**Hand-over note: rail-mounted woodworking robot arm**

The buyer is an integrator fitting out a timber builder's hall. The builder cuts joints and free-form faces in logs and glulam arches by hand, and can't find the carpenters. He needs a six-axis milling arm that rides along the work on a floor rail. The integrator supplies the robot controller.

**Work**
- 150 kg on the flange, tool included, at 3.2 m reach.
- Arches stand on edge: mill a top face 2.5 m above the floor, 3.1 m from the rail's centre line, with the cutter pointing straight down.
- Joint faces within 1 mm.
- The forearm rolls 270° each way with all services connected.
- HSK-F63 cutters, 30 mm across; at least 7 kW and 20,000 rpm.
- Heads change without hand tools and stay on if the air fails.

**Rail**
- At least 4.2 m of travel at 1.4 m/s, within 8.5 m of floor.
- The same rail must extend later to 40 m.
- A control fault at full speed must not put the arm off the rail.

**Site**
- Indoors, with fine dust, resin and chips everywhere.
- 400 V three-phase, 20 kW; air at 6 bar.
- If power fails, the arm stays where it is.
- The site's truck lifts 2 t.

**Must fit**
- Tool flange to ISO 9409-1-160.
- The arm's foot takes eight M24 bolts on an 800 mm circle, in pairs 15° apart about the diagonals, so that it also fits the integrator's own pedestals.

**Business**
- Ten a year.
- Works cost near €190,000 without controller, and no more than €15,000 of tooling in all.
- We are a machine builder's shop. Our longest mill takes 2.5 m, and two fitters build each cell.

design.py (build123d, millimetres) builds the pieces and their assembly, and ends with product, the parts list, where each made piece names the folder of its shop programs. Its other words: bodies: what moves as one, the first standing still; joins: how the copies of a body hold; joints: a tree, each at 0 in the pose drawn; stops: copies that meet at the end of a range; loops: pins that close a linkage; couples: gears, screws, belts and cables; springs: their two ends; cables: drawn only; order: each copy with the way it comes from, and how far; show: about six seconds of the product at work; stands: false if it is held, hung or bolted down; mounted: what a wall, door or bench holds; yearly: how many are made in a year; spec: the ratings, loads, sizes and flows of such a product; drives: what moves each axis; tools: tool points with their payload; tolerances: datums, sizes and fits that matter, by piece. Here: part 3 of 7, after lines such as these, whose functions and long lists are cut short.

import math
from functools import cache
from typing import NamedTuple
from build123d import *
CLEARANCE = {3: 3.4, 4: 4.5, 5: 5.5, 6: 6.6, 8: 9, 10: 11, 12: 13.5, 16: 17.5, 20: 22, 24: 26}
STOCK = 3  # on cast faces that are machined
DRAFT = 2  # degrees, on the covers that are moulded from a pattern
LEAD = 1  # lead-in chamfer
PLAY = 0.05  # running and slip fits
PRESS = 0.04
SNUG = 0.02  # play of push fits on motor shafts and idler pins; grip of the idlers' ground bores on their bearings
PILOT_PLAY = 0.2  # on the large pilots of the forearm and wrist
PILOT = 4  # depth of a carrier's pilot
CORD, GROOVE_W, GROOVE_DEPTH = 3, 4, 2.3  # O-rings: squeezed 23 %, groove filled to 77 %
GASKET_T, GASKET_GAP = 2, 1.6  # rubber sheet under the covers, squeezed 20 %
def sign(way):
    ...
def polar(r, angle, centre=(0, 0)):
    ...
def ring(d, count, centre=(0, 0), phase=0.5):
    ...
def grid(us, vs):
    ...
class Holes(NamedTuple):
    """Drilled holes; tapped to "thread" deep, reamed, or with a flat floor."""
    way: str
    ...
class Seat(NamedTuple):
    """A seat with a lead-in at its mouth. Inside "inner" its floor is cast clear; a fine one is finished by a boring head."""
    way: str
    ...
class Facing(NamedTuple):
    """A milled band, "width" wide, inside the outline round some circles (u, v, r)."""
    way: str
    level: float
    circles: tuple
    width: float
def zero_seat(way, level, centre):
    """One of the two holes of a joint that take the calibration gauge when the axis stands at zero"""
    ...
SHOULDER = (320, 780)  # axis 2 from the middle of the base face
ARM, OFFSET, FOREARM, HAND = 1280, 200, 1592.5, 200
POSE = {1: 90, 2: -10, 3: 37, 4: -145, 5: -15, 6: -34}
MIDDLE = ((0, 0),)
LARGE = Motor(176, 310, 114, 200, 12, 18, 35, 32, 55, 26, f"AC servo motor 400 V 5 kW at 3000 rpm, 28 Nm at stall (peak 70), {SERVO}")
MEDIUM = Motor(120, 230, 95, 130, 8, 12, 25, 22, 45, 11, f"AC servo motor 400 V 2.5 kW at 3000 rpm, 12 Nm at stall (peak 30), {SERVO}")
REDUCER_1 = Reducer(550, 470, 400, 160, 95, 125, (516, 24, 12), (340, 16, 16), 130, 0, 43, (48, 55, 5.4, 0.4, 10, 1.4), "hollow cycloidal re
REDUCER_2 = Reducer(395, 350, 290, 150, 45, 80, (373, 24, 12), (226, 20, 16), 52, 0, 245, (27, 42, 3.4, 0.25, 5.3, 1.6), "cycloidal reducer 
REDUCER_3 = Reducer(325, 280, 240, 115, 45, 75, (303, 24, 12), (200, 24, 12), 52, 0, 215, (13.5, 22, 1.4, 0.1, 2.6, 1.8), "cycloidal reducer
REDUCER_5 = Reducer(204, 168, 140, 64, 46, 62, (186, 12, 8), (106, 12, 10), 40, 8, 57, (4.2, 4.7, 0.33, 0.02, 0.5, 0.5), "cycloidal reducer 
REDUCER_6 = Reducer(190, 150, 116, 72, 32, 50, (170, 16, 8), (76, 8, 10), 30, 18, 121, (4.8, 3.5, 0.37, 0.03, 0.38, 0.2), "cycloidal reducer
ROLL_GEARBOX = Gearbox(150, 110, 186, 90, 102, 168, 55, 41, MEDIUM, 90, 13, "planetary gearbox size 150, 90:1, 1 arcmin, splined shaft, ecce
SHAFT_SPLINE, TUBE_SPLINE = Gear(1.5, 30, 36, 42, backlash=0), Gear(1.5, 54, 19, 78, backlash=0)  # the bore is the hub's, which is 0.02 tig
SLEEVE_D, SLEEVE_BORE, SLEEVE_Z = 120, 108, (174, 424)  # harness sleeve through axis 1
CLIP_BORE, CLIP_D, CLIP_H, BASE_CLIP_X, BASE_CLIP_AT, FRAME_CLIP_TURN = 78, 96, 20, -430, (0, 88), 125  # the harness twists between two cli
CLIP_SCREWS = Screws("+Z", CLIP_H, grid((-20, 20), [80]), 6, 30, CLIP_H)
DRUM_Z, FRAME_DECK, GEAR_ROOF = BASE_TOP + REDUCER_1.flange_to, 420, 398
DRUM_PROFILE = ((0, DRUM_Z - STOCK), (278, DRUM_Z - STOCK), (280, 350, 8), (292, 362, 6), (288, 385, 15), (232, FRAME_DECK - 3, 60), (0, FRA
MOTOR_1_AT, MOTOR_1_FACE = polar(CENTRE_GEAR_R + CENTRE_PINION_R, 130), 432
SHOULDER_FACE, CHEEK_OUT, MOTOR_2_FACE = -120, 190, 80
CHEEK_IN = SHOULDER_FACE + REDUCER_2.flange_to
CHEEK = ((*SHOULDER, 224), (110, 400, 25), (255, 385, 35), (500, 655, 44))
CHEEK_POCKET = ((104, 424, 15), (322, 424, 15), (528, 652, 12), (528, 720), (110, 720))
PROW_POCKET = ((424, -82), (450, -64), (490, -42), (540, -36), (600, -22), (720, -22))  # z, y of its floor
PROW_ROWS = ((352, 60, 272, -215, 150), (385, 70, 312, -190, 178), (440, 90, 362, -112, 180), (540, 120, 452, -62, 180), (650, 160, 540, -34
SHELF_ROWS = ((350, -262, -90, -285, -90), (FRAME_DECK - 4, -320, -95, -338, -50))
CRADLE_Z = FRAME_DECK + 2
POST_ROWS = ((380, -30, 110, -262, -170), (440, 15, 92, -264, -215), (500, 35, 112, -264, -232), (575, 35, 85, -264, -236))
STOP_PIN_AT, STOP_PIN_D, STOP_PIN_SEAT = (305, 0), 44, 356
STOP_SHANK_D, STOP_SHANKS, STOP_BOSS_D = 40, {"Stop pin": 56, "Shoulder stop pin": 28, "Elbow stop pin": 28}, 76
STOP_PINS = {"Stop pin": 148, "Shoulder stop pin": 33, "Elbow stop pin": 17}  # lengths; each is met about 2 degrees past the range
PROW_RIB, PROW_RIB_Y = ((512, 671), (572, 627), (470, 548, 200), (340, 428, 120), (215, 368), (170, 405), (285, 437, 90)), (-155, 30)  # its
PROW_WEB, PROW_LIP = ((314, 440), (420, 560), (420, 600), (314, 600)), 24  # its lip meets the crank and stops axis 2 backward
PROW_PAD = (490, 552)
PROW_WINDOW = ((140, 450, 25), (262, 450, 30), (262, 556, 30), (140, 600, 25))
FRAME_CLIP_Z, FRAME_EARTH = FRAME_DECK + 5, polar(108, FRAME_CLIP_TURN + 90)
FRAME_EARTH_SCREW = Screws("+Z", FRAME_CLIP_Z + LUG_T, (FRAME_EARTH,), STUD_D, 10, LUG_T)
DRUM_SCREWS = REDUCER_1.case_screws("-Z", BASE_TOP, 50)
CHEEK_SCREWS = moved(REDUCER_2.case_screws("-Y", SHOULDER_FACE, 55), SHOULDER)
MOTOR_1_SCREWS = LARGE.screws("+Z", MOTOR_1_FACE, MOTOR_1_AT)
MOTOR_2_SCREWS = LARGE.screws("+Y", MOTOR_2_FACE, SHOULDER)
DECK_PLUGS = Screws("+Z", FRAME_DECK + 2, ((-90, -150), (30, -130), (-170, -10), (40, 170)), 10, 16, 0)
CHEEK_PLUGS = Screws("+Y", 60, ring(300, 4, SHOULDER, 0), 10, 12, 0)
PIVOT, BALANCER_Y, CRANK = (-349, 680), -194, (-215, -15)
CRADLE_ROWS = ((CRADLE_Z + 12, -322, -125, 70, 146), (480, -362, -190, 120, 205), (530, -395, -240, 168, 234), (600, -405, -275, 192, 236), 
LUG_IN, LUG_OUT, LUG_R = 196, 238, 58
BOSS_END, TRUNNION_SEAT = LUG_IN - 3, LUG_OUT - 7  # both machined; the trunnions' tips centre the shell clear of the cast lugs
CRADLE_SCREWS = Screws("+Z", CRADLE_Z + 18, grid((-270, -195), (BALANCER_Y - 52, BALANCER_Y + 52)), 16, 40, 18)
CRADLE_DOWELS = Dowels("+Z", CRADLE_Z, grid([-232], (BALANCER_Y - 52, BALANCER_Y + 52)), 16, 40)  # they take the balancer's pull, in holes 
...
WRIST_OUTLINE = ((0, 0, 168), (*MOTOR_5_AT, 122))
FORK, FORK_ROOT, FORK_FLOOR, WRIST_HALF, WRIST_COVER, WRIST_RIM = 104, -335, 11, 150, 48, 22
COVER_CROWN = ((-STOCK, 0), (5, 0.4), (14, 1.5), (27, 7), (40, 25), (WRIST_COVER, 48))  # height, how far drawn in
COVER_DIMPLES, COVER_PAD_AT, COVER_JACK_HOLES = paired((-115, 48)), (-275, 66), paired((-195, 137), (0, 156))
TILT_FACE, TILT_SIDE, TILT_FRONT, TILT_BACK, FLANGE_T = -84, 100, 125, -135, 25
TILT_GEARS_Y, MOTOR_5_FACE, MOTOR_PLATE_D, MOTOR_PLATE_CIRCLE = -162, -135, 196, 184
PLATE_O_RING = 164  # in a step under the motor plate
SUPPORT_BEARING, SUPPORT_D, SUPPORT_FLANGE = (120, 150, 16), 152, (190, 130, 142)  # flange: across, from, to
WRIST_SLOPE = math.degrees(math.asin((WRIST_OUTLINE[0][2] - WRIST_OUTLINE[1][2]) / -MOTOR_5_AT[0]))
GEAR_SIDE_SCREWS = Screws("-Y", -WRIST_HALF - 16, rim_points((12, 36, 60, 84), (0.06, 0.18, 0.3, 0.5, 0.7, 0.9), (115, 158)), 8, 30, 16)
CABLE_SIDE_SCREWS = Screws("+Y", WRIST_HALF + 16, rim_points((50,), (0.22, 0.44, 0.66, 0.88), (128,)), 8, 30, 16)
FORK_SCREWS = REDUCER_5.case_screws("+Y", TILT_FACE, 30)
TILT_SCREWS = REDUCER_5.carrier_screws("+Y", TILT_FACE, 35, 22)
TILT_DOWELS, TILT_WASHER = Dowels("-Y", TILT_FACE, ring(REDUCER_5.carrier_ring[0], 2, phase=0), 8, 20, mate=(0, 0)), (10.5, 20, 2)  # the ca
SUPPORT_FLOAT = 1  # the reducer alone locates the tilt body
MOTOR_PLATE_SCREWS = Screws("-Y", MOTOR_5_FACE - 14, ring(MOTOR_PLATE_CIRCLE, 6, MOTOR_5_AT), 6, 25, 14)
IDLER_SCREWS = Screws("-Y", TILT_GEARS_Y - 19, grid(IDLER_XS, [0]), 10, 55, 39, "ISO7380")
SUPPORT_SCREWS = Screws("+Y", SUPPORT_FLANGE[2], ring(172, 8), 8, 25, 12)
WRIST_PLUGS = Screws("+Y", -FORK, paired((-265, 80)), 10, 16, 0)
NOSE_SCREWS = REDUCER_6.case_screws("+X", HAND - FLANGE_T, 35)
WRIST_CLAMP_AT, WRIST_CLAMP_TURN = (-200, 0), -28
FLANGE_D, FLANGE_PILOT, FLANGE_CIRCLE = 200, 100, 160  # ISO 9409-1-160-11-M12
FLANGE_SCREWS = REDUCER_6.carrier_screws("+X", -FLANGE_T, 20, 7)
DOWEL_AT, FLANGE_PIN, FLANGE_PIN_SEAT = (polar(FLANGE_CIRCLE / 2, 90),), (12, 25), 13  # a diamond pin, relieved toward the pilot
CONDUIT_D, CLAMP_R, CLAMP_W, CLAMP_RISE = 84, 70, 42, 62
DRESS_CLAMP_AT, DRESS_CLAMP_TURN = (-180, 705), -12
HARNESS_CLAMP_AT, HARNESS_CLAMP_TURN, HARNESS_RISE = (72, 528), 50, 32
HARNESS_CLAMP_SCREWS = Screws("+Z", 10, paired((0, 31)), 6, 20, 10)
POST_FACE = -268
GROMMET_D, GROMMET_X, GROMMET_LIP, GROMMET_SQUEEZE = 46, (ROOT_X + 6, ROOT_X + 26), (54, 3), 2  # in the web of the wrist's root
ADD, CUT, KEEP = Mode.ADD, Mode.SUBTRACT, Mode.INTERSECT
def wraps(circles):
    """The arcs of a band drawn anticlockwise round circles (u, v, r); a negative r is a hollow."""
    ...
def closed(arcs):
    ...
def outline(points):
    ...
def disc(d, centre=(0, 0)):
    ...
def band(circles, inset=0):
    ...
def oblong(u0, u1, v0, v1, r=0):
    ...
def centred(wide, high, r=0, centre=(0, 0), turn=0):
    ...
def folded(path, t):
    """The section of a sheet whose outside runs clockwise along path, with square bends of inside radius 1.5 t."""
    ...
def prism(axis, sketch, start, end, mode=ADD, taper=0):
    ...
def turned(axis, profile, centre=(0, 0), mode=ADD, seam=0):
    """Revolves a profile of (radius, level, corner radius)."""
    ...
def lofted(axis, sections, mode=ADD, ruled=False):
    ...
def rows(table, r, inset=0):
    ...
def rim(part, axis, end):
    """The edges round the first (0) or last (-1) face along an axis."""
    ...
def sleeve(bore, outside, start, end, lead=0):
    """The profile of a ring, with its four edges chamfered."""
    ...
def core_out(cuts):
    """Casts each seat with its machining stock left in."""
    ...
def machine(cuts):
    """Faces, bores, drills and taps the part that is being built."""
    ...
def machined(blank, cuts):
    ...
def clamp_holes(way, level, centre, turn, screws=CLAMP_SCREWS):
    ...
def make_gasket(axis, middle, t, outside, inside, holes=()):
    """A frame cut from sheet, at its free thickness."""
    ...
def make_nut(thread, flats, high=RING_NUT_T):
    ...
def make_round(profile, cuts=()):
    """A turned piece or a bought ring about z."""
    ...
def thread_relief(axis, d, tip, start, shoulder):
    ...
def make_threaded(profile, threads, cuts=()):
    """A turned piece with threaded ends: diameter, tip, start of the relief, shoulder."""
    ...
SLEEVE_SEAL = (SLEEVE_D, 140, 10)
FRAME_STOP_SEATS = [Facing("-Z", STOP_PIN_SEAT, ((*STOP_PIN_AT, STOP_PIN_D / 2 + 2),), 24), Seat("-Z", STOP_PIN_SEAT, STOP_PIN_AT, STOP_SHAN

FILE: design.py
FRAME_CLIP_HOLES = clamp_holes("+Z", FRAME_CLIP_Z, (0, 0), FRAME_CLIP_TURN, CLIP_SCREWS)
FRAME_CLAMPING = [DECK_PLUGS.tapped(through=19), CHEEK_PLUGS.tapped(through=14)]
FRAME_CUTS = [*FRAME_CLAMPING,
              Facing("-Z", DRUM_Z, ((0, 0, 282),), 52), Seat("-Z", DRUM_Z, (0, 0), REDUCER_1.body, 18, REDUCER_1.body - 6),
              Facing("-Z", GEAR_ROOF - 2, ((0, 0, 86),), 22), Seat("-Z", GEAR_ROOF - 2, (0, 0), SLEEVE_SEAL[1], SLEEVE_SEAL[2], SLEEVE_D),
              Facing("+Z", MOTOR_1_FACE, ((*MOTOR_1_AT, 120),), 68), Seat("+Z", MOTOR_1_FACE, MOTOR_1_AT, LARGE.spigot, 38, LARGE.spigot - 6),
              Facing("+Z", CRADLE_Z, ((-225, -275, 110), (-225, -135, 110)), 110),
              Facing("-Y", CHEEK_IN, ((*SHOULDER, 208),), 38), Seat("-Y", CHEEK_IN, SHOULDER, REDUCER_2.body, 18, REDUCER_2.body - 6),
              Facing("+Y", MOTOR_2_FACE, ((*SHOULDER, 122),), 70), Seat("+Y", MOTOR_2_FACE, SHOULDER, LARGE.spigot, 46, LARGE.spigot - 6),
              DRUM_SCREWS.tapped(), CHEEK_SCREWS.tapped(), MOTOR_1_SCREWS.tapped(), MOTOR_2_SCREWS.tapped(), CRADLE_SCREWS.tapped(),
              *FRAME_STOP_SEATS, CRADLE_DOWELS.below(), FRAME_CLIP_HOLES, zero_seat("+X", STOP_PIN_AT[0] + STOP_BOSS_D / 2, (0, 372)), zero_seat("-Y", PROW_RIB_Y[0], (525, 632)),
              FRAME_EARTH_SCREW.tapped(), clamp_holes("-Y", POST_FACE, HARNESS_CLAMP_AT, HARNESS_CLAMP_TURN, HARNESS_CLAMP_SCREWS)]

def cast_turning_frame():
    with BuildPart() as cheek:
        prism("Y", band(CHEEK), CHEEK_IN + 4, CHEEK_OUT)
        fillet(rim(cheek, "Y", -1), 22)
        fillet(rim(cheek, "Y", 0), 10)
    with BuildPart() as rib:
        prism("Y", outline(PROW_RIB), *PROW_RIB_Y)
        fillet(rim(rib, "Y", 0).sort_by(Axis.X)[1:-1], 12)
    with BuildPart() as pocket:
        prism("Y", outline(CHEEK_POCKET) - disc(440, SHOULDER), PROW_POCKET[0][1], CHEEK_OUT + 5)
        prism("X", outline([*((y, z) for z, y in PROW_POCKET), (-200, 720), (-200, 424)]), 0, 600, CUT)
        prism("Z", outline(((0, -200), (600, -200), (600, -22), (290, -22, 20), (235, -84), (135, -84), (135, -22), (0, -22))), 400, 730, CUT)
    with BuildPart() as gear_room:
        turned("Z", ((0, DRUM_Z - 9), (232, DRUM_Z - 9), (232, 366, 3), (268, 368, 5), (266, 382, 6), (224, GEAR_ROOF + 5, 20), (100, GEAR_ROOF + 6), (82, GEAR_ROOF - 5), (0, GEAR_ROOF - 5)), seam=170)
        prism("Z", [disc(232, MOTOR_1_AT)], GEAR_ROOF, FRAME_DECK, CUT)
        prism("Z", oblong(-330, -172, -300, -110, 20), 364, FRAME_DECK, CUT)
    with BuildPart() as frame:
        turned("Z", DRUM_PROFILE, seam=170)
        add(cheek.part)
        lofted("Z", [(z, outline(((x0, y0, 10), (x1 - 75, y0 * 0.85, 60), (x1, 10, 60), (x1 - 8, y1, 40), (x0 + 40, y1, 10)))) for z, x0, x1, y0, y1 in PROW_ROWS])
        prism("Y", outline(((PROW_PAD[0], 625, 8), (PROW_PAD[1], 640, 8), (PROW_PAD[1], 800, 8), (PROW_PAD[0], 800, 8))), 20, 110)
        prism("Y", centred(90, 14, 4, (SHOULDER[0], SHOULDER[1] + CHEEK[0][2] - 6)), -20, CHEEK_OUT - 26)  # foot for machining
        lofted("Z", rows(SHELF_ROWS, 45))
        prism("Z", band(((-225, -262, 78), (-225, -126, 78))), FRAME_DECK - 10, CRADLE_Z + STOCK)
        prism("Y", oblong(-276, -140, FRAME_DECK - 32, FRAME_DECK - 2, 4), SHELF_ROWS[1][3] - 3, -300)  # edge of the shelf, a foot for machining
        lofted("Z", rows(POST_ROWS, 12))
        prism("Y", centred(30, 86, 10, HARNESS_CLAMP_AT, HARNESS_CLAMP_TURN), POST_FACE, POST_FACE + 26)
        prism("Z", disc(232, MOTOR_1_AT), 372, MOTOR_1_FACE + STOCK)
        prism("Z", [disc(26, p) for p in DECK_PLUGS.points], GEAR_ROOF, DECK_PLUGS.level)
        prism("Z", disc(STOP_BOSS_D, STOP_PIN_AT), STOP_PIN_SEAT - STOCK, FRAME_DECK + 2)
        prism("Z", disc(STOP_PIN_D + 6, STOP_PIN_AT), DRUM_Z, STOP_PIN_SEAT - STOCK, CUT)
        prism("Z", band([(*p, 12) for p in (*FRAME_CLIP_HOLES.points, FRAME_EARTH)]), FRAME_DECK - 6, FRAME_CLIP_Z)
        prism("Y", outline(PROW_WINDOW), -200, -10, CUT)
        add(rib.part)
        prism("Y", outline(PROW_WEB), PROW_RIB_Y[0] + 32, PROW_RIB_Y[0] + 32 + PROW_LIP)
        prism("Y", outline(PROW_WEB) & oblong(0, PROW_WEB[0][0] + PROW_LIP, 0, SHOULDER[1]), PROW_RIB_Y[0] + 4, CHEEK_IN + 10)
        prism("Y", disc(428, SHOULDER), -300, CHEEK_IN + 5, CUT)
        prism("Y", disc(408, SHOULDER), CHEEK_IN - STOCK, CHEEK_IN + 10)
        turned("Y", ((0, MOTOR_2_FACE + STOCK), (116, MOTOR_2_FACE + STOCK), (120, 60, 6), (206, 60, 20), (208, CHEEK_OUT - 40), (198, CHEEK_OUT - 12, 10), (198, CHEEK_OUT + 5), (0, CHEEK_OUT + 5)), SHOULDER, CUT)
        add([pocket.part, gear_room.part], mode=CUT)
        bore = REDUCER_2.body / 2 - STOCK
        turned("Y", ((0, CHEEK_IN - 9), (bore, CHEEK_IN - 9), (bore, 0, 4), (208, 2, 12), (208, 47, 12), (0, 47)), SHOULDER, CUT)
        prism("Z", disc(SLEEVE_D + 6), GEAR_ROOF - 9, FRAME_DECK + 30, CUT)
        core_out(cut for cut in FRAME_CUTS if cut not in FRAME_STOP_SEATS)
    return frame.part


def make_turning_frame():
    return machined(cast_turning_frame(), FRAME_CUTS)


def stop_pin(name):
    """The profile of a pin whose shoulder is z = 0 and whose shank points up, and the thread for a puller in its end."""
    r, end, shank, top = STOP_PIN_D / 2, -STOP_PINS[name], (STOP_SHANK_D + PRESS) / 2, STOP_SHANKS[name]
    return ((0, end), (r - 1, end), (r, end + 1), (r, 0), (shank + 0.6, 0), (shank, 0.6), (shank, top - 2), (shank - 1, top), (0, top)), [Holes("-Z", end, MIDDLE, 12, 22, 16)]


def make_stop_pin(name):
    return make_round(*stop_pin(name))


# ================================================================ balancer
CRANK_AT = (Pos(SHOULDER[0], 0, SHOULDER[1]) * Rot(0, POSE[2], 0) * Pos(CRANK[0], 0, CRANK[1])).position
EYE_X = math.dist(PIVOT, (CRANK_AT.X, CRANK_AT.Z))
BALANCER_TILT = math.degrees(math.atan2(CRANK_AT.Z - PIVOT[1], CRANK_AT.X - PIVOT[0]))
ROD_LENGTH = round(EYE_X - EYE_NECK - PISTON_FACE)
PISTON_X = EYE_X - EYE_NECK - ROD_LENGTH
CRADLE_CLAMPING = Holes("+Z", CRADLE_Z + 34, grid((-305, -225, -145), [BALANCER_Y]), 11, 40)
CHEEK_CLAMPING = [Holes(way, BALANCER_Y + sign(way) * (LUG_OUT + 4), ((-345, 600), (-325, 568)), 9, 75) for way in ("-Y", "+Y")]  # hold it on its side for machining
CRADLE_FEET = [((-275, y, 30), (-175, y, 30)) for y in (BALANCER_Y - 55, BALANCER_Y + 55)]
CRADLE_CUTS = [CRADLE_CLAMPING, *CHEEK_CLAMPING, *(Facing("-Z", CRADLE_Z, tuple((u, v, r + 3) for u, v, r in foot), 33) for foot in CRADLE_FEET), *CRADLE_SCREWS.clear(20), DRESS_SCREWS.tapped(),
               *(Seat(way, BALANCER_Y + sign(way) * LUG_OUT, PIVOT, 54, LUG_OUT - TRUNNION_SEAT) for way in ("-Y", "+Y")),
               CRADLE_DOWELS.above(depth=CRADLE_CLAMPING.depth), *(Holes(way, BALANCER_Y + sign(way) * LUG_OUT, (PIVOT,), PIN_D, 48, reamed=True) for way in ("-Y", "+Y"))]
SHELL_VENTS = Holes("+X", 360, ring(160, 4, phase=0), 9, 30)
SHELL_CUTS = [SHELL_VENTS, Facing("-X", SHELL_BACK, ((0, 0, SHELL_R + 3),), 33), Facing("+X", SHELL_NOSE, ((0, 0, 62),), 38), Seat("+X", SHELL_NOSE, (0, 0), GUIDE_D, 66, GUIDE_D - 6, True),
              LID_SCREWS.tapped(), GUIDE_SCREWS.tapped(),
              *(cut for way in ("-Y", "+Y") for cut in (Facing(way, sign(way) * BOSS_END, ((0, 0, 48),), 28), Seat(way, sign(way) * BOSS_END, (0, 0), BUSH_D, TRUNNION_DEPTH, fine=True)))]
LID_VENTS = Holes("-X", SHELL_BACK - 85, ring(70, 3, phase=0.75), 10, 30, 25)  # tapped for the screws that jack the piston while the crank pin is changed
LID_CUTS = [LID_VENTS, Facing("+X", SHELL_BACK, ((0, 0, SHELL_R + 3),), 33), *LID_SCREWS.clear(4, 14)]
ROD_PROFILE = ((0, -PISTON_T - 28), (10, -PISTON_T - 28), (ROD_THREAD / 2, -PISTON_T - 26), (ROD_THREAD / 2, 0), (ROD_D / 2 - PLAY, 0), (ROD_D / 2 - PLAY, ROD_LENGTH - 2), (ROD_D / 2 - 1, ROD_LENGTH),
               (ROD_THREAD / 2, ROD_LENGTH), (ROD_THREAD / 2, ROD_LENGTH + 28), (10, ROD_LENGTH + 30), (0, ROD_LENGTH + 30))
ROD_THREADS = ((ROD_THREAD, -PISTON_T - 28, -22, -16), (ROD_THREAD, ROD_LENGTH + 30, ROD_LENGTH + 6, ROD_LENGTH))
ROD_CUTS = [Holes("+X", ROD_D / 2, ((0, 30),), 12, ROD_D + 1)]  # for the bar that holds the rod while its nut is tightened
PISTON_STEP = SPRINGS["Outer spring"].step
PISTON_PROFILE = ((12.5, -PISTON_T), (70, -PISTON_T), (PISTON_D / 2, -6), (PISTON_D / 2, PISTON_STEP), (123, PISTON_STEP), (122, 0), (12.5, 0))
GUIDE_PROFILE = ((ROD_D / 2 + 1, -60), (GUIDE_D / 2 - 1, -60), ((GUIDE_D - PLAY) / 2, -58), ((GUIDE_D - PLAY) / 2, 0), (48, 0), (48, GUIDE_SCREWS.grip),
                 (WIPER[1] / 2, GUIDE_SCREWS.grip), (WIPER[1] / 2, GUIDE_SCREWS.grip - WIPER[2]), (ROD_D / 2, GUIDE_SCREWS.grip - WIPER[2]), (ROD_D / 2, -59))
GUIDE_CUTS = GUIDE_SCREWS._replace(way="+Z", level=GUIDE_SCREWS.grip).clear()
PULLER_HOLE = Holes("+Z", 6, MIDDLE, 16, 32, 24)  # it takes the grease nipple
THRUST_PROFILE = sleeve(PIN_D + 0.5, EYE_BORE + SNUG, 0, (EYE_FORK - EYE_BEARING_W) / 2 - EYE_FLOAT, 0.5)
EYE_OUTLINE = ((-EYE_NECK, -28, 3), (-35, -EYE_R, 40), (EYE_R, -EYE_R, EYE_R), (EYE_R, EYE_R, EYE_R), (-35, EYE_R, 40), (-EYE_NECK, 28, 3))
EYE_CUTS = [Seat("+Z", EYE_W / 2, (0, 0), EYE_BORE - PRESS, EYE_W + 1, fine=True), Holes("-X", -EYE_NECK, MIDDLE, ROD_THREAD, 44, 36), EYE_SCREW.tapped()]


def headed_pin(pressed, running):
    """A pin under a head at z = 0: pressed in for a length, then a running fit."""
    r, loose, end = PIN_D / 2 + PRESS, (PIN_D - PLAY) / 2, -pressed - running
    return (0, end), (loose - 1, end), (loose, end + 2), (loose, -pressed - 1), (r, -pressed), (r, 0), (24, 0), (24, 5), (23, 6), (0, 6)


def grease_way(middle):
    """From a pin's head to the middle of its bearing"""
    return [PULLER_HOLE, Holes("+Z", PULLER_HOLE.level - PULLER_HOLE.depth, MIDDLE, 6, PULLER_HOLE.level - PULLER_HOLE.depth - middle + 4), Holes("+Y", PIN_D / 2, ((0, middle),), 4, PIN_D / 2)]


TRUNNION_PROFILE = headed_pin(33, TRUNNION_SEAT - 33 - (BOSS_END - TRUNNION_DEPTH) - 0.3)
TRUNNION_CUTS = grease_way(BOSS_END - TRUNNION_DEPTH / 2 - TRUNNION_SEAT)
CRANK_PIN_PROFILE = headed_pin(38, 96)
CRANK_PIN_CUTS = grease_way(EAR_Y[1] + 3 - BALANCER_Y)


def cast_cradle():
    with BuildPart() as cradle:
        prism("Z", oblong(-324, -122, BALANCER_Y - 140, BALANCER_Y + 140, 20), CRADLE_Z + 4, CRADLE_Z + 30)
        prism("Z", [band(foot) for foot in CRADLE_FEET], CRADLE_Z - STOCK, CRADLE_Z + 4)
        for side in (-1, 1):
            lofted("Z", [(z, oblong(x0, x1, *sorted((BALANCER_Y + side * near, BALANCER_Y + side * far)), 14)) for z, x0, x1, near, far in CRADLE_ROWS])
            prism("Y", disc(2 * LUG_R, PIVOT), BALANCER_Y + side * LUG_IN, BALANCER_Y + side * LUG_OUT)
        prism("Y", band([(*DRESS_SCREWS.points[k], 16) for k in (0, 2, 3, 1)]), BALANCER_Y - LUG_OUT, BALANCER_Y - 215)
    return cradle.part


def make_cradle():
    return machined(cast_cradle(), CRADLE_CUTS)


def cast_balancer_shell():
    with BuildPart() as shell:
        turned("X", SHELL_PROFILE, seam=-90)
        prism("Y", disc(90), -BOSS_END - STOCK, BOSS_END + STOCK)
        for side in (-1, 1):
            prism("Y", disc(BUSH_D - STOCK), side * BOSS_END, side * (BOSS_END + STOCK), CUT)
        lofted("Z", [(SHELL_R - 10, centred(70, 46, 16, LIFTING_BOSS)), (SHELL_R + 22, centred(44, 30, 12, LIFTING_BOSS))])
        turned("X", SHELL_ROOM, mode=CUT, seam=-90)
        prism("X", disc(GUIDE_D - 2 * STOCK), OUTER_FLOOR, SHELL_NOSE + 9, CUT)
    return shell.part


def make_balancer_shell():
    return machined(cast_balancer_shell(), SHELL_CUTS)


def cast_balancer_lid():
    with BuildPart() as lid:
        turned("X", LID_PROFILE)
        prism("X", [centred(30, 15, 7, polar(SHELL_R - 2, a), a) for a in range(15, 360, 30)], LID_SCREWS.level - STOCK, SHELL_BACK - 74, CUT, -DRAFT)
    return lid.part


def make_balancer_lid():
    return machined(cast_balancer_lid(), LID_CUTS)


def make_balancer_rod():
    return make_threaded(ROD_PROFILE, ROD_THREADS, ROD_CUTS)


def make_piston():
    return make_round(PISTON_PROFILE)


def make_rod_guide():
    return make_round(GUIDE_PROFILE, GUIDE_CUTS)


def spring_fitted(spring):
    return spring.floor - spring.step - PISTON_X


def make_spring(name):
    """Drawn as a tube. The two are wound to opposite hands, shot-peened, and ground flat at the ends"""
    spring = SPRINGS[name]
    return make_round(sleeve(spring.outside - 2 * spring.wire, spring.outside, 0, spring_fitted(spring)))


def make_rod_eye():
    with BuildPart() as eye:
        prism("Z", outline(EYE_OUTLINE), -EYE_W / 2, EYE_W / 2)
        machine(EYE_CUTS)
    return eye.part


def make_thrust_ring():
    return make_round(THRUST_PROFILE)


def make_trunnion():
    return make_round(TRUNNION_PROFILE, TRUNNION_CUTS)


def make_crank_pin():
    return make_round(CRANK_PIN_PROFILE, CRANK_PIN_CUTS)


def make_grease_nipple():
    with BuildPart() as nipple:
        turned("Z", ((1, -10), (PULLER_HOLE.d / 2, -10), (PULLER_HOLE.d / 2, 0), (2.5, 0), (2.5, 8), (3.25, 9), (2.25, 11), (1, 11)))
        add(make_nut(2, 18, 4))
    return nipple.part


DRESS_CUTS = [*DRESS_SCREWS.clear(), clamp_holes("-Y", DRESS_SCREWS.level, DRESS_CLAMP_AT, DRESS_CLAMP_TURN),
              Holes("-Y", DRESS_SCREWS.level, DRESS_TIE_HOLES, CLEARANCE[8], DRESS_T + 1), Holes("-Y", DRESS_SCREWS.level, (PIVOT,), 24, DRESS_T + 1)]  # the last lets a grease gun in


def make_dress_plate():
    with BuildPart() as plate:
        prism("Y", outline(DRESS_PLATE), DRESS_SCREWS.level, DRESS_SCREWS.level + DRESS_T)
        machine(DRESS_CUTS)
    return plate.part


# ================================================================ lower arm
HUBS = (((0, 0), SHOULDER_FACE, REDUCER_2), ((0, ARM), ELBOW_FACE, REDUCER_3))
ARM_CLAMPING = [screws.tapped(through=20) for screws in CAP_SCREWS]
ARM_STOP_SEATS = [Seat("+Y", ARM_IN, centre, STOP_SHANK_D, STOP_SHANKS["Elbow stop pin"] + 1, fine=True) for centre in ARM_STOPS]
ARM_CUTS = [*ARM_CLAMPING, *ARM_STOP_SEATS, zero_seat("-Y", SHOULDER_FACE - HUB_FLOOR - 2, (60, 135)), zero_seat("-Y", ELBOW_FACE - HUB_FLOOR - 2, (-50, ARM - 140)),
            *(cut for centre, face, reducer in HUBS for cut in (Facing("+Y", face + PILOT, ((*centre, reducer.carrier / 2 + 24),), 30), Seat("+Y", face + PILOT, centre, reducer.carrier, PILOT, 150))),
            *SHOULDER_SCREWS.clear(4), *ELBOW_SCREWS.clear(4), Holes("-Y", EAR_Y[1], (CRANK,), 50, 3, flat=True), Holes("-Y", EAR_Y[1], (CRANK,), PIN_D, 142, reamed=True),
            *(clamp_holes("-Y", ARM_PAD, (ARM_CLAMP_X, z), 90) for z in ARM_CLAMP_ZS), BUMPER_SCREW.tapped(), Holes("-Y", ARM_PAD, ARM_BOSSES, 12, 15, 10), Holes("+X", 258, ((-205, 675),), 12, 18, 13)]


def arm_roof(inset=0):
    """The flat outer face and its two long bevels."""
    return [(z, outline(((x0 + 1.3 * (y + 100), inset - 100), (x0, y + inset, 40), (x1, y + inset, 40), (x1 - 1.3 * (y + 100), inset - 100)))) for z, y, x0, x1 in ARM_ROOF]


def cast_lower_arm():
    with BuildPart() as room:
        prism("Y", band(ARM_OUTLINE, ARM_WALL), -400, ARM_IN - ARM_WALL)
        fillet(rim(room, "Y", -1), 12)
        lofted("Z", arm_roof(ARM_WALL + 2), KEEP)
        prism("Y", [band(recess, -ARM_WALL - 8) for recess in RECESSES], -400, 0, CUT)
        prism("Y", band(CRANK_ROOT), -400, 0, CUT)
        prism("Y", [disc(68, centre) for centre in ARM_STOPS], ARM_IN - 36, 0, CUT)
        prism("Y", [disc(26, p) for z in ARM_CLAMP_ZS for p in clamp_holes("-Y", ARM_PAD, (ARM_CLAMP_X, z), 90).points], -400, ARM_PAD + 28, CUT)
        prism("X", disc(26, BUMPER_AT), BUMPER_FACE - 26, BUMPER_FACE, CUT)
    with BuildPart() as arm:
        prism("Y", band(ARM_OUTLINE), -400, ARM_IN)
        lofted("Z", arm_roof(), KEEP)
        flanks = [f for f in arm.faces() if abs(f.normal_at().Y) < 1e-6]
        fillet([e for f in flanks for e in f.edges() if abs(e.tangent_at(0.5).Y) < 0.99], 18)
        for centre, face, reducer in HUBS:
            r = reducer.carrier / 2
            turned("Y", ((0, ARM_IN - 10), (r + 34, ARM_IN - 10), (r + 20, face + PILOT + STOCK), (0, face + PILOT + STOCK)), centre)
        prism("Y", band(RECESSES[0], -14), ARM_IN - 10, SHOULDER_FACE - HUB_FLOOR + 12)
        prism("Y", band(((*CRANK, EAR_R), (-70, 0, 116))), *EAR_Y)
        prism("Y", disc(66, ARM_STOPS[1]), ARM_IN - 35, ARM_IN)
        prism("Y", [centred(2 * CLAMP_R + 6, CLAMP_W + 6, 12, (ARM_CLAMP_X, z)) for z in ARM_CLAMP_ZS], ARM_PAD, -340)
        prism("Y", [disc(36, centre) for centre in ARM_BOSSES], ARM_PAD, -350)
        prism("X", disc(36, FRONT_BOSS), 230, FRONT_BOSS_FACE)
        prism("X", centred(56, 76, 10, BUMPER_AT), 200, BUMPER_FACE)
        add(room.part, mode=CUT)
        for recess, (centre, face, _) in zip(RECESSES, HUBS):
            lofted("Y", [(face - HUB_FLOOR - 2, band(recess)), (-390, band(recess, -9))], CUT)
            prism("Y", disc(156, centre), face - 22, 0, CUT)
        for start, end in ((100, 240), (ARM - 250, ARM - 100)):  # harness ways
            prism("Z", oblong(-45, 60, -335, -245, 30), start, end, CUT)
        prism("Y", outline(CRANK_SLOT), BALANCER_Y - EYE_FORK / 2, BALANCER_Y + EYE_FORK / 2, CUT)
        prism("Y", [centred(64, 90, 31, centre) for centre in ARM_WINDOWS], ARM_IN - 30, ARM_IN + 1, CUT)
        core_out(cut for cut in ARM_CUTS if cut not in ARM_STOP_SEATS)
    return arm.part


def make_lower_arm():
    return machined(cast_lower_arm(), ARM_CUTS)


CAP_PROFILE = ((5.5, 0), (CAP_D / 2, 0), (CAP_D / 2, CAP_T - 3), (CAP_D / 2 - 3, CAP_T), (10, CAP_T), (10, 5), (5.5, 5))


def make_hub_cap():
    return make_round(CAP_PROFILE)


def make_arm_buffer():
    with BuildPart() as buffer:
        prism("X", centred(54, 72, 10, BUMPER_AT), BUMPER_FACE, BUMPER_FACE + 22)
        fillet(rim(buffer, "X", -1), 4)
        machine(BUMPER_SCREW.clear(10))
    return buffer.part


# ================================================================ elbow
ELBOW_CLAMPING = [HOSE_PLATE_SCREWS.tapped(through=30), GUSSET_PLUGS.tapped(through=24)._replace(depth=116), Holes("-X", HOUSING_BACK + 8, CASE_EARS, 11, 24)]
ELBOW_CUTS = [*ELBOW_CLAMPING,
              Facing("-Y", HOUSING_IN, ((0, 0, 172),), 36), Seat("-Y", HOUSING_IN, (0, 0), REDUCER_3.body, 18, REDUCER_3.body - 6),
              Facing("+Y", MOTOR_3_FACE, ((0, 0, 98),), 46), Holes("+Y", MOTOR_3_FACE + 4, MOTOR_3_SCREWS.points, 30, 4, flat=True),
              Seat("+Y", MOTOR_3_FACE, (0, 0), LARGE.spigot, 37, LARGE.spigot - 6),
              Facing("-X", HOUSING_BACK, tuple((u, v, r + 2) for u, v, r in GEAR_CASE), 160),
              Seat("-X", HOUSING_BACK, ROLL_AXIS, REAR_BEARING[1] - PRESS, REAR_BEARING_X + REAR_BEARING[2] - HOUSING_BACK, 116),
              Seat("-X", HOUSING_BACK, GEARBOX_SEAT, ROLL_GEARBOX.flange + 2, MOTOR_4_FACE - ROLL_GEARBOX.flange_from - HOUSING_BACK, ROLL_GEARBOX.body - 6),
              Seat("-X", MOTOR_4_FACE - ROLL_GEARBOX.flange_from, GEARBOX_SEAT, ROLL_GEARBOX.body, 30, ROLL_GEARBOX.body - 6),
              Facing("+X", HOUSING_FRONT, ((*ROLL_AXIS, 131),), 30), Seat("+X", HOUSING_FRONT, ROLL_AXIS, FRONT_SEAL[1], FRONT_SEAL[2], FRONT_BEARING[1] - 6),
              Seat("+X", HOUSING_FRONT - FRONT_SEAL[2], ROLL_AXIS, FRONT_BEARING[1] - PRESS, HOUSING_FRONT - FRONT_SEAL[2] - FRONT_BEARING_X, 192),
              HOUSING_SCREWS.tapped(), MOTOR_3_SCREWS.tapped(), GEAR_COVER_SCREWS.tapped(), ROLL_GEARBOX_SCREWS.tapped(), ELBOW_PLATE_SCREWS.tapped(),
              *(plug.tapped()._replace(depth=42) for plug in HUB_PLUGS), zero_seat("+Z", OFFSET + 128, (366, 0))]
GEAR_COVER_FACE = HOUSING_BACK - GASKET_GAP
GEAR_GASKET = ("X", HOUSING_BACK - GASKET_GAP / 2, GASKET_T, wraps(GEAR_CASE), wraps(GEAR_ROOM), GEAR_COVER_SCREWS.points)
GEAR_COVER_CUTS = [Facing("+X", GEAR_COVER_FACE, tuple((u, v, r + 2) for u, v, r in GEAR_CASE), 60), Seat("-X", GEAR_COVER_BACK, ROLL_AXIS, REAR_SEAL[1], REAR_SEAL[2] + 2, 76), *GEAR_COVER_SCREWS.clear(4)]
ELBOW_PLATE_CUTS = [*ELBOW_PLATE_SCREWS.clear(), clamp_holes("-Y", ELBOW_PLATE_SCREWS.level, ELBOW_CLAMP_AT, 0)]
HOSE_PLATE_PATH = ((HOSE_PLATE_X[1], HOSE_PAD), (HOSE_PLATE_X[0], HOSE_PAD), (HOSE_PLATE_X[0], HOSE_PLATE_END))
HOSE_PLATE_CUTS = [*HOSE_PLATE_SCREWS.clear(), Holes("-X", HOSE_PLATE_X[0], COUPLINGS, COUPLING_HOLE, HOSE_PLATE_T + 1)]


def cast_elbow_housing():
    with BuildPart() as room:
        turned("X", BARREL_ROOM, ROLL_AXIS, seam=90)
        lofted("X", rows(GUSSET_ROOM, 36))
        turned("Y", ELBOW_KEEP, mode=CUT, seam=-120)
    with BuildPart() as case:
        prism("X", band(GEAR_CASE), HOUSING_BACK - STOCK, GEAR_CASE_FRONT)
        fillet(rim(case, "X", -1), 24)
    with BuildPart() as housing:
        turned("X", BARREL, ROLL_AXIS, seam=-90)
        add(case.part)
        turned("Y", ELBOW_HUB, seam=90)
        lofted("X", rows(GUSSET_ROWS, 48))
        lofted("Y", [(-60, outline(((150, 30, 10), (315, 85, 14), (310, 140, 14), (140, 130, 10)))), (-125, outline(ELBOW_LUG))])
        prism("Y", outline(ELBOW_LUG), ARM_IN + 3, -125)  # meets both stops of axis 3
        prism("Y", band([(*p, 13) for p in GUSSET_PLUGS.points]), GUSSET_PLUGS.level, -30)
        prism("Y", [disc(22, p) for p in GUSSET_PLUGS.points], ARM_IN, GUSSET_PLUGS.level, CUT)
        for plug in HUB_PLUGS:
            prism(plug.way[1], disc(26, plug.points[0]), plug.level, -150)
        prism("X", oblong(-76, -30, -32, 32, 6), HUB_PLUGS[0].level, -150)  # foot for machining
        prism("Y", oblong(264, 334, 182, 250, 14), ELBOW_PAD, -100)
        prism("Y", band([(*p, 18) for p in HOSE_PLATE_SCREWS.points]), 20, HOSE_PAD)
        prism("X", [band(((y, z, 18), (y - 6, z + (OFFSET - z) / 5, 28))) for y, z in CASE_EARS], HOUSING_BACK + 10, HOUSING_BACK + 28)  # lifting ears
        prism("X", centred(22, 70, 3, (PINION_AXIS[0] + GEAR_CASE[2][2] - 10, OFFSET)), HOUSING_BACK + 2, GEAR_CASE_FRONT - 2)  # foot for machining
        prism("Y", disc(348), -200, HOUSING_IN - STOCK, CUT)
        prism("X", band(GEAR_CASE, -6), GEAR_COVER_BACK, HOUSING_BACK - STOCK, CUT)
        prism("Y", disc(250), MOTOR_3_FACE - STOCK, 122, CUT)
        prism("Y", [disc(192), *(disc(27, p) for p in MOTOR_3_SCREWS.points)], MOTOR_3_FACE - STOCK, MOTOR_3_FACE + STOCK)
        prism("Y", disc(270), 121, 330, CUT)
        prism("X", disc(ROLL_GEARBOX.body + 4, PINION_AXIS), MOTOR_4_FACE - ROLL_GEARBOX.flange_from + 26, 60, CUT)
        add(room.part, mode=CUT)
        turned("Y", ELBOW_OIL, mode=CUT)
        prism("X", [outline(((45, OFFSET + side * 104, 6), (95, OFFSET + side * 45, 8), (150, OFFSET + side * 98, 6))) for side in (-1, 1)], HOUSING_BACK - 9, HOUSING_BACK + 28, CUT)
        prism("X", (disc(226, ROLL_AXIS) - disc(160, ROLL_AXIS)) & oblong(-120, 30, 165, 320), HOUSING_BACK - 9, HOUSING_BACK + 28, CUT)
        core_out(ELBOW_CUTS)
    return housing.part

def make_elbow_housing():
    return machined(cast_elbow_housing(), ELBOW_CUTS)


def cast_gear_cover():
    with BuildPart() as room:
        prism("X", band(GEAR_ROOM), GEAR_COVER_FACE + STOCK, GEAR_COVER_BACK + 10, taper=DRAFT)
        fillet(rim(room, "X", 0), 14)
        prism("X", disc(120, ROLL_AXIS), GEAR_COVER_BACK, GEAR_COVER_BACK + 18, CUT, DRAFT)
    with BuildPart() as cover:
        prism("X", band(GEAR_CASE), GEAR_COVER_FACE + STOCK, GEAR_COVER_BACK, taper=DRAFT)
        fillet(rim(cover, "X", 0), 34)
        add(room.part, mode=CUT)
        notches = [centred(60, 18, 8, polar(r + 11.5, a, (y, z)), a) for (y, z, r), angles in zip(GEAR_CASE, GEAR_COVER_ANGLES) for a in angles]
        prism("X", notches, GEAR_COVER_SCREWS.level - STOCK, GEAR_COVER_BACK - 1, CUT, -DRAFT)
        prism("X", disc(80, ROLL_AXIS), GEAR_COVER_BACK, HOUSING_BACK, CUT, DRAFT)
    return cover.part


def make_gear_cover():
    return machined(cast_gear_cover(), GEAR_COVER_CUTS)


def make_gear_gasket():
    return make_gasket(*GEAR_GASKET)


def make_elbow_plate():
    with BuildPart() as plate:
        prism("Y", outline(ELBOW_PLATE), ELBOW_PLATE_SCREWS.level, ELBOW_PAD)
        machine(ELBOW_PLATE_CUTS)
    return plate.part


def make_hose_plate():
    low, step, top = HOSE_PLATE_Z
    with BuildPart() as plate:
        prism("Z", folded(HOSE_PLATE_PATH, HOSE_PLATE_T), low, step)
        prism("Y", oblong(HOSE_PLATE_X[1] - HOSE_PLATE_TAB, HOSE_PLATE_X[1], step, top), HOSE_PAD, HOSE_PAD + HOSE_PLATE_T)
        machine(HOSE_PLATE_CUTS)
    return plate.part


# ================================================================ forearm
TAB_SLOT = (NUT_X - 24, NUT_X - 0.2)  # the middles of its ends
JOINT_PILOT, TUBE_THREAD = 170, (NUT_THREAD, NUT_X - 20, NUT_X, SPLINE_X[0])
TUBE_CUTS = [*JOINT_SCREWS._replace(way="+X", level=JOINT_X).clear(), clamp_holes("+Y", TUBE_PAD, TUBE_CLAMP_AT, TUBE_CLAMP_TURN), JOINT_DOWEL.above(), zero_seat("+Z", TUBE_SKIN[0][0], (TUBE_SHOULDER + 9, 0))]
ROOT_HOLES = ROOT_SCREWS._replace(way="+X", level=WRIST_ROOT).clear()
EXTENSION_CUTS = [JOINT_SCREWS.tapped(), *ROOT_HOLES, Holes("-X", ROOT_SCREWS.level, ROOT_SCREWS.points, ROOT_WASHER[1] + 1, ROOT_WASHER[2], flat=True), JOINT_DOWEL.below(), ROOT_DOWEL.above(),
                  *(cut for way in ("+Y", "-Z") for cut in (Holes(way, sign(way) * (SPARE_SEAT + 7), SPARE_HOLES, SPARE_SEAT_D, 7, flat=True), Holes(way, sign(way) * SPARE_SEAT, SPARE_HOLES, 6, 13, 9)))]
LINER_PROFILE = ((LINER_BORE / 2, -10, 6), (REAR_SEAL[0] / 2 - 0.5, -10, 1), (REAR_SEAL[0] / 2 - 0.5, 0), (LINER_D / 2, 0), (LINER_D / 2, LINER_L, 0.5), (LINER_BORE / 2, LINER_L, 1.2))
PRELOAD_PROFILE = sleeve(*PRELOAD_RING[:2], 0, PRELOAD_RING[2], 0.5)


def tube_journals(stock=0):
    """The turned rear half of the forearm, from its end to the shoulder in front of the housing."""
    ends = [x for _, x in TUBE_STEPS[1:]] + [TUBE_SHOULDER]
    steps = [1] + [(b[0] - a[0]) / 2 for a, b in zip(TUBE_STEPS, TUBE_STEPS[1:])]
    leads = [step if step < 2 else LEAD for step in steps]
    ends[NECK], leads[NECK + 1] = ends[NECK] - NECK_CONE, 0.3
    return list(dict.fromkeys((round(r + stock, 3), z - stock) for (d, x), end, lead in zip(TUBE_STEPS, ends, leads) for r, z in ((d / 2 - lead, x), (d / 2, x + LEAD), (d / 2, end))))


def cast_forearm_tube():
    with BuildPart() as tube:
        turned("X", ((0, TUBE_END - STOCK), *tube_journals(STOCK), *TUBE_SKIN, (0, TUBE_SKIN[-1][1])), seam=90)
        prism("Y", centred(24, 2 * CLAMP_R, 10, TUBE_CLAMP_AT, TUBE_CLAMP_TURN), 40, TUBE_PAD)
        prism("Y", outline(TUBE_WINDOW), -100, -72)  # blind boss opposite the window
        turned("X", TUBE_ROOM, mode=CUT, seam=90)
        prism("Y", outline(TUBE_BOSS_ROOM), -88, -60, CUT)
        prism("Y", outline(TUBE_WINDOW), 40, 120, CUT)
        lips = tube.edges().filter_by_position(Axis.X, TUBE_WINDOW[0][0] - 1, TUBE_WINDOW[1][0] + 1).filter_by(Axis.Y, reverse=True)
        fillet(lips.filter_by_position(Axis.Y, 40, 120), WINDOW_LIP)
    return tube.part


def make_forearm_tube():
    journals, pilot = tube_journals(), (JOINT_PILOT - PILOT_PLAY) / 2
    with BuildPart() as tube:
        add(cast_forearm_tube())
        turned("X", ((0, TUBE_END), *journals, (130, TUBE_SHOULDER), (130, JOINT_X), (pilot, JOINT_X), (pilot, JOINT_X + PILOT - LEAD), (pilot - LEAD, JOINT_X + PILOT), (0, JOINT_X + PILOT)), mode=KEEP, seam=90)
        thread_relief("X", *TUBE_THREAD)
        turned("X", sleeve(RUN_OUT_D, 100, SPLINE_X[0], TUBE_STEPS[3][1]), mode=CUT, seam=90)
        prism("X", toothed(TUBE_SPLINE) - disc(RUN_OUT_D - 1), *SPLINE_X)
        prism("Y", band([(x, 0, TAB_W / 2) for x in TAB_SLOT]), TAB_FLOOR, 60, CUT)
        machine(TUBE_CUTS)
    return tube.part


def make_tube_liner():
    return make_round(LINER_PROFILE)


def make_preload_ring():
    return make_round(PRELOAD_PROFILE)


def make_tab_washer():
    """Its inner tab lies in the shaft's slot, and one outer tab is bent into a slot of the nut."""
    bore, outside, t = TAB_WASHER
    half = TAB_W / 2 - 0.2
    with BuildPart() as washer:
        turned("Z", sleeve(bore, outside, 0, t))
        prism("Z", oblong(TAB_FLOOR + 0.2, bore / 2 + 1, -half, half), 0, t)
        prism("Z", oblong(46, 46 + t, -half, half), t, t + 6)
    return washer.part


def make_lock_nut(thread, outside, high):
    with BuildPart() as nut:
        turned("Z", sleeve(thread, outside, 0, high))
        with PolarLocations(outside / 2, 4):
            Box(7, TAB_W, 3 * high, mode=CUT)
    return nut.part


def cast_forearm_extension():
    with BuildPart() as extension:
        turned("X", EXTENSION_PROFILE)
    return extension.part


def make_forearm_extension():
    r, pilot = JOINT_PILOT / 2, (ROOT_PILOT - PILOT_PLAY) / 2
    with BuildPart() as extension:
        add(cast_forearm_extension())
        turned("X", ((0, JOINT_X + PILOT + 1), (r, JOINT_X + PILOT + 1), (r, JOINT_X + LEAD), (r + LEAD, JOINT_X), (130, JOINT_X), (130, WRIST_ROOT - PILOT - 1), (pilot, WRIST_ROOT - PILOT - 1),
                     (pilot, WRIST_ROOT - LEAD), (pilot - LEAD, WRIST_ROOT), (0, WRIST_ROOT)), mode=KEEP)
        machine(EXTENSION_CUTS)
    return extension.part


# ================================================================ wrist
WRIST_FACE = tuple((u, v, r + 2) for u, v, r in WRIST_OUTLINE)
WRIST_CLAMPING = [Holes("+Y", FORK + 18, WRIST_PLUGS.points, 11, 20), WRIST_PLUGS.tapped(through=18)]
WRIST_CUTS = [*WRIST_CLAMPING,
              Facing("-Y", -WRIST_HALF, WRIST_FACE, 170), Seat("-Y", -WRIST_HALF, (0, 0), REDUCER_5.flange + 2, WRIST_HALF + TILT_FACE - REDUCER_5.flange_from, REDUCER_5.body - 6),
              Seat("-Y", TILT_FACE - REDUCER_5.flange_from, (0, 0), REDUCER_5.body, 30, REDUCER_5.body - 6), Seat("-Y", -WRIST_HALF, MOTOR_5_AT, MOTOR_PLATE_D, WRIST_HALF + MOTOR_5_FACE, 154),
              Seat("-Y", MOTOR_5_FACE, MOTOR_5_AT, PLATE_O_RING + CORD + GROOVE_W, GROOVE_DEPTH, 154),
              Facing("+Y", WRIST_HALF, WRIST_FACE, 170), Seat("+Y", WRIST_HALF, (0, 0), SUPPORT_FLANGE[0] + 2, WRIST_HALF - SUPPORT_FLANGE[1], SUPPORT_D - 6), Seat("+Y", SUPPORT_FLANGE[1], (0, 0), SUPPORT_D, 30, SUPPORT_D - 6),
              Facing("-X", ROOT_X - PILOT, ((0, 0, 116),), 28), Seat("-X", ROOT_X - PILOT, (0, 0), ROOT_PILOT, PILOT, 98),
              ROOT_SCREWS.tapped(through=27)._replace(level=ROOT_X), GEAR_SIDE_SCREWS.tapped(), CABLE_SIDE_SCREWS.tapped(), FORK_SCREWS.tapped(), MOTOR_PLATE_SCREWS.tapped(), SUPPORT_SCREWS.tapped(),
              Holes("-Y", -WRIST_HALF, IDLER_SCREWS.points, 20, 8, reamed=True, flat=True), IDLER_SCREWS.tapped(), ROOT_DOWEL.below()._replace(level=ROOT_X), zero_seat("+Z", WRIST_OUTLINE[0][2], (0, 133))]
COVER_FACE = WRIST_HALF + GASKET_GAP
WRIST_GASKETS = {side: ("Y", side * (WRIST_HALF + GASKET_GAP / 2), GASKET_T, wraps(WRIST_OUTLINE), wraps([(u, v, r - WRIST_RIM) for u, v, r in WRIST_OUTLINE]), screws.points)
                 for side, screws in ((-1, GEAR_SIDE_SCREWS), (1, CABLE_SIDE_SCREWS))}
GEAR_SIDE_CUTS = [Facing("+Y", -COVER_FACE, WRIST_FACE, 32), *GEAR_SIDE_SCREWS.clear(4, 14), Holes("-Y", 2 - WRIST_HALF - WRIST_COVER, (*grid(IDLER_XS, (-26, 26)), *COVER_DIMPLES), 6, 3)]
CABLE_SIDE_CUTS = [Facing("-Y", COVER_FACE, WRIST_FACE, 32), *CABLE_SIDE_SCREWS.clear(4, 14), clamp_holes("+Y", WRIST_HALF + WRIST_COVER, WRIST_CLAMP_AT, WRIST_CLAMP_TURN),
                   Holes("-Y", COVER_FACE, COVER_JACK_HOLES, 6, 38, 16)]
TILT_CUTS = [Facing("+X", TILT_FRONT, ((0, 0, 98),), 28), Seat("+X", TILT_FRONT, (0, 0), REDUCER_6.body, 18, REDUCER_6.body - 6),
             Facing("-Y", TILT_FACE - PILOT, ((0, 0, 82),), 20), Seat("-Y", TILT_FACE - PILOT, (0, 0), REDUCER_5.carrier, PILOT, 60),
             Facing("+Y", TILT_SIDE, ((0, 0, 90),), 20), Seat("+Y", TILT_SIDE, (0, 0), SUPPORT_BEARING[1] - PRESS, SUPPORT_BEARING[2], 134), NOSE_SCREWS.tapped(),
             TILT_DOWELS.below(), zero_seat("+Z", 95, (112, 0)), *TILT_SCREWS.under(TILT_WASHER).clear(16, TILT_WASHER[1] + 1)]
MOTOR_PLATE_PROFILE = sleeve(MEDIUM.spigot, MOTOR_PLATE_D - PILOT_PLAY, 0, MOTOR_PLATE_SCREWS.grip, 0.5)
MOTOR_PLATE_CUTS = [Holes("+Z", MOTOR_PLATE_SCREWS.grip, ring(MOTOR_PLATE_CIRCLE, 6), 6.6, 15), Holes("+Z", MOTOR_PLATE_SCREWS.grip, ring(MEDIUM.circle, 4), MEDIUM.size, 21, 17)]
SUPPORT_PROFILE = ((47, TILT_SIDE - 16), (59, TILT_SIDE - 16), (60 - PLAY / 2, TILT_SIDE - 15), (60 - PLAY / 2, TILT_SIDE + SUPPORT_FLOAT), (65, TILT_SIDE + SUPPORT_FLOAT), (65, FORK), (SUPPORT_D / 2 - 1, FORK), ((SUPPORT_D - PLAY) / 2, FORK + 1),
                   ((SUPPORT_D - PLAY) / 2, SUPPORT_FLANGE[1]), (SUPPORT_FLANGE[0] / 2, SUPPORT_FLANGE[1]), (SUPPORT_FLANGE[0] / 2, SUPPORT_FLANGE[2]), (50, SUPPORT_FLANGE[2]), (46, SUPPORT_FLANGE[2] - 4), (46, TILT_SIDE - 15))
SUPPORT_CUTS = SUPPORT_SCREWS._replace(way="+Z").clear()
IDLER_PIN_PROFILE = ((5.5, -7), (9.5, -7), (10 - PLAY / 2, -6.5), (10 - PLAY / 2, 0), (16, 0), (16, 13.5), (12.5 - SNUG / 2, 13.5), (12.5 - SNUG / 2, 28), (12, 28.5), (5.5, 28.5))
FLANGE_PROFILE = ((REDUCER_6.carrier / 2 + LEAD, -FLANGE_T - PILOT), (FLANGE_D / 2 - 4, -FLANGE_T - PILOT), (FLANGE_D / 2, -FLANGE_T), (FLANGE_D / 2, -1), (FLANGE_D / 2 - 1, 0), (FLANGE_PILOT / 2 + LEAD, 0), (FLANGE_PILOT / 2, -LEAD),
                  (FLANGE_PILOT / 2, -8), (47.5, -8), (47.5, FLANGE_SCREWS.level), (20, FLANGE_SCREWS.level), (20, -FLANGE_T), (REDUCER_6.carrier / 2, -FLANGE_T), (REDUCER_6.carrier / 2, LEAD - FLANGE_T - PILOT))
FLANGE_CUTS = [*FLANGE_SCREWS._replace(way="+Z").clear(), Holes("+Z", 0, tuple(polar(FLANGE_CIRCLE / 2, 90 + 30 * k) for k in range(1, 12)), 12, 38, 33), Holes("+Z", 0, DOWEL_AT, FLANGE_PIN[0], FLANGE_PIN_SEAT, reamed=True),
               zero_seat("-Y", -FLANGE_D / 2, (0, -12))]


def cast_wrist_housing():
    with BuildPart() as pockets:
        for side, keep in ((-1, [disc(226), disc(216, MOTOR_5_AT), *(disc(44, p) for p in IDLER_SCREWS.points)]), (1, [disc(212)])):
            prism("Y", band(WRIST_OUTLINE, WRIST_RIM).cut(*keep).faces()[:], side * (FORK + FORK_FLOOR), side * (WRIST_HALF + 9))
        prism("Y", [disc(26, p) for p in WRIST_PLUGS.points], -FORK - WRIST_PLUGS.length, FORK + WRIST_PLUGS.length, CUT)
        prism("Y", disc(158, MOTOR_5_AT), -WRIST_HALF - 9, -110)
        prism("Y", band(((*MOTOR_5_AT, 98), (-380, -78, 28), (-380, 78, 28))), -112, WRIST_HALF + 9)
        prism("Y", band(((*MOTOR_5_AT, 112), (-371, -93, 26), (-371, 93, 26))), -108, 112)
        prism("X", disc(GROMMET_D), ROOT_X - 9, MOTOR_5_AT[0])
        turned("X", ((0, GROMMET_X[1]), (94, GROMMET_X[1], 15), (101, MOTOR_5_AT[0] - 20), (0, MOTOR_5_AT[0] - 20)))
        prism("X", disc(100), ROOT_X - 9, GROMMET_X[0])
    with BuildPart() as housing:
        prism("Y", band(WRIST_OUTLINE), -WRIST_HALF - STOCK, WRIST_HALF + STOCK)
        prism("Z", oblong(FORK_ROOT, 400, -FORK, FORK, 60), -200, 200, CUT)
        fillet([e for e in housing.edges() if max(abs(e.bounding_box().min.Y), abs(e.bounding_box().max.Y)) < FORK + 1 and not (e.geom_type == GeomType.LINE and abs(e.tangent_at().Z) > 0.99)], 12)
        turned("X", ((0, ROOT_X - PILOT - STOCK), (108, ROOT_X - PILOT - STOCK), (116, ROOT_X + 25, 30), (120, MOTOR_5_AT[0]), (0, MOTOR_5_AT[0])))
        add(pockets.part, mode=CUT)
        core_out(WRIST_CUTS)
    return housing.part


def make_wrist_housing():
    return machined(cast_wrist_housing(), WRIST_CUTS)


def scallop(x, z):
    """The recess for a screw's head, cast open toward a wrist cover's edge so that no feather edge is left"""
    foot = min(max(x + abs(z) * math.tan(math.radians(WRIST_SLOPE)), MOTOR_5_AT[0]), 0)
    out = math.degrees(math.atan2(z, x - foot))
    return centred(30, 16, 7.5, polar(7, out, (x, z)), out)


def cast_wrist_cover(side):
    """The crowned cover of the gear side (-1) or the cable side (1)."""
    crown, screws = side * (WRIST_HALF + WRIST_COVER), GEAR_SIDE_SCREWS if side < 0 else CABLE_SIDE_SCREWS
    with BuildPart() as cover:
        lofted("Y", [(side * (WRIST_HALF + height), band(WRIST_OUTLINE, inset)) for height, inset in COVER_CROWN])
        lofted("Y", [(side * (WRIST_HALF + height), band(WRIST_OUTLINE, inset)) for height, inset in ((-9, 24), (28, 27), (39, 45))], CUT, ruled=True)
        prism("Y", band(WRIST_FACE), side * (COVER_FACE - STOCK), 0, CUT)
        prism("Y", [scallop(*p) for p in screws.points], screws.level + side * STOCK, crown, CUT, -DRAFT)
        if side < 0:
            for centre, d in zip((*grid((0, *IDLER_XS), [0]), COVER_PAD_AT, *COVER_DIMPLES), (200, 116, 90, 40, 20, 20)):
                lofted("Y", [(crown + 2, disc(d - 4, centre)), (crown - 1, disc(d + 2, centre))], CUT)
        else:
            lofted("Y", [(crown - 6, centred(34, 144, 14, WRIST_CLAMP_AT, WRIST_CLAMP_TURN)), (crown - 22, centred(24, 136, 10, WRIST_CLAMP_AT, WRIST_CLAMP_TURN))])
    return cover.part


def make_wrist_gear_cover():
    return machined(cast_wrist_cover(-1), GEAR_SIDE_CUTS)


def make_wrist_cable_cover():
    return machined(cast_wrist_cover(1), CABLE_SIDE_CUTS)


def make_wrist_gasket(side):
    return make_gasket(*WRIST_GASKETS[side])


def cast_tilt_body():
    with BuildPart() as body:
        prism("X", oblong(-80, 82, -73, 73, 28), TILT_BACK, 80)
        fillet(rim(body, "X", 0), 22)
        turned("X", ((0, 40), (78, 40), (84, 88, 20), (95, 98, 4), (95, TILT_FRONT + STOCK), (0, TILT_FRONT + STOCK)), seam=45)
        turned("Y", ((0, TILT_FACE - PILOT - STOCK), (79, TILT_FACE - PILOT - STOCK), (86, 40), (86, TILT_SIDE + STOCK), (0, TILT_SIDE + STOCK)), seam=180)
        prism("X", oblong(-60, 68, -60, 60, 22), TILT_BACK + 12, 66, CUT)
        prism("X", disc(REDUCER_6.body - 2 * STOCK), 65, TILT_FRONT + 9, CUT)
        prism("Y", disc(136), -59, TILT_SIDE + 9, CUT)
        prism("Y", disc(64), -TILT_SIDE, 0, CUT)
        core_out(TILT_CUTS)
    return body.part


def make_tilt_body():
    return machined(cast_tilt_body(), TILT_CUTS)


def make_motor_plate():
    return make_round(MOTOR_PLATE_PROFILE, MOTOR_PLATE_CUTS)


def make_support_hub():
    return make_round(SUPPORT_PROFILE, SUPPORT_CUTS)


def make_idler_pin():
    return make_round(IDLER_PIN_PROFILE)


def make_tool_flange():
    return make_round(FLANGE_PROFILE, FLANGE_CUTS)


# ================================================================ gears and bought drives
PRESSURE_ANGLE = math.radians(20)


def flank(gear, tooth, side, radii):
    """Points on one involute flank of a tooth."""
    points = []
    for r in radii:
        pressure = math.acos(min(gear.r * math.cos(PRESSURE_ANGLE) / r, 1))
        half = (math.pi * gear.module / 2 - gear.backlash) / (2 * gear.r) + math.tan(PRESSURE_ANGLE) - PRESSURE_ANGLE - math.tan(pressure) + pressure
        points.append(polar(r, 360 * tooth / gear.teeth + side * math.degrees(half)))
    return points


def toothed(gear):
    """The section of a spur gear or a splined shaft, with a tooth toward +u."""
    base, tip, root = gear.r * math.cos(PRESSURE_ANGLE), gear.r + gear.module, gear.r - 1.25 * gear.module
    start, arcs = max(base, root), []
    for k in range(gear.teeth):
        for side in (-1, 1):
            points = [Vector(*p) for p in flank(gear, k, side, (root, start, (start + tip) / 2, tip))]
            parts = [(points[0],)] * (root < base) + [tuple(points[1:])]
            arcs += parts if side < 0 else [part[::-1] for part in parts[::-1]]
    return closed(arcs)


def spline_broach(spline):
    """The corners of the hole in a hub."""
    radii = [spline.r + share * spline.module for share in (-1.15, -0.45, 0.3, 1.15)]
    return [p for k in range(spline.teeth) for side in (-1, 1) for p in flank(spline._replace(backlash=SNUG), k, side, radii[::-side])]
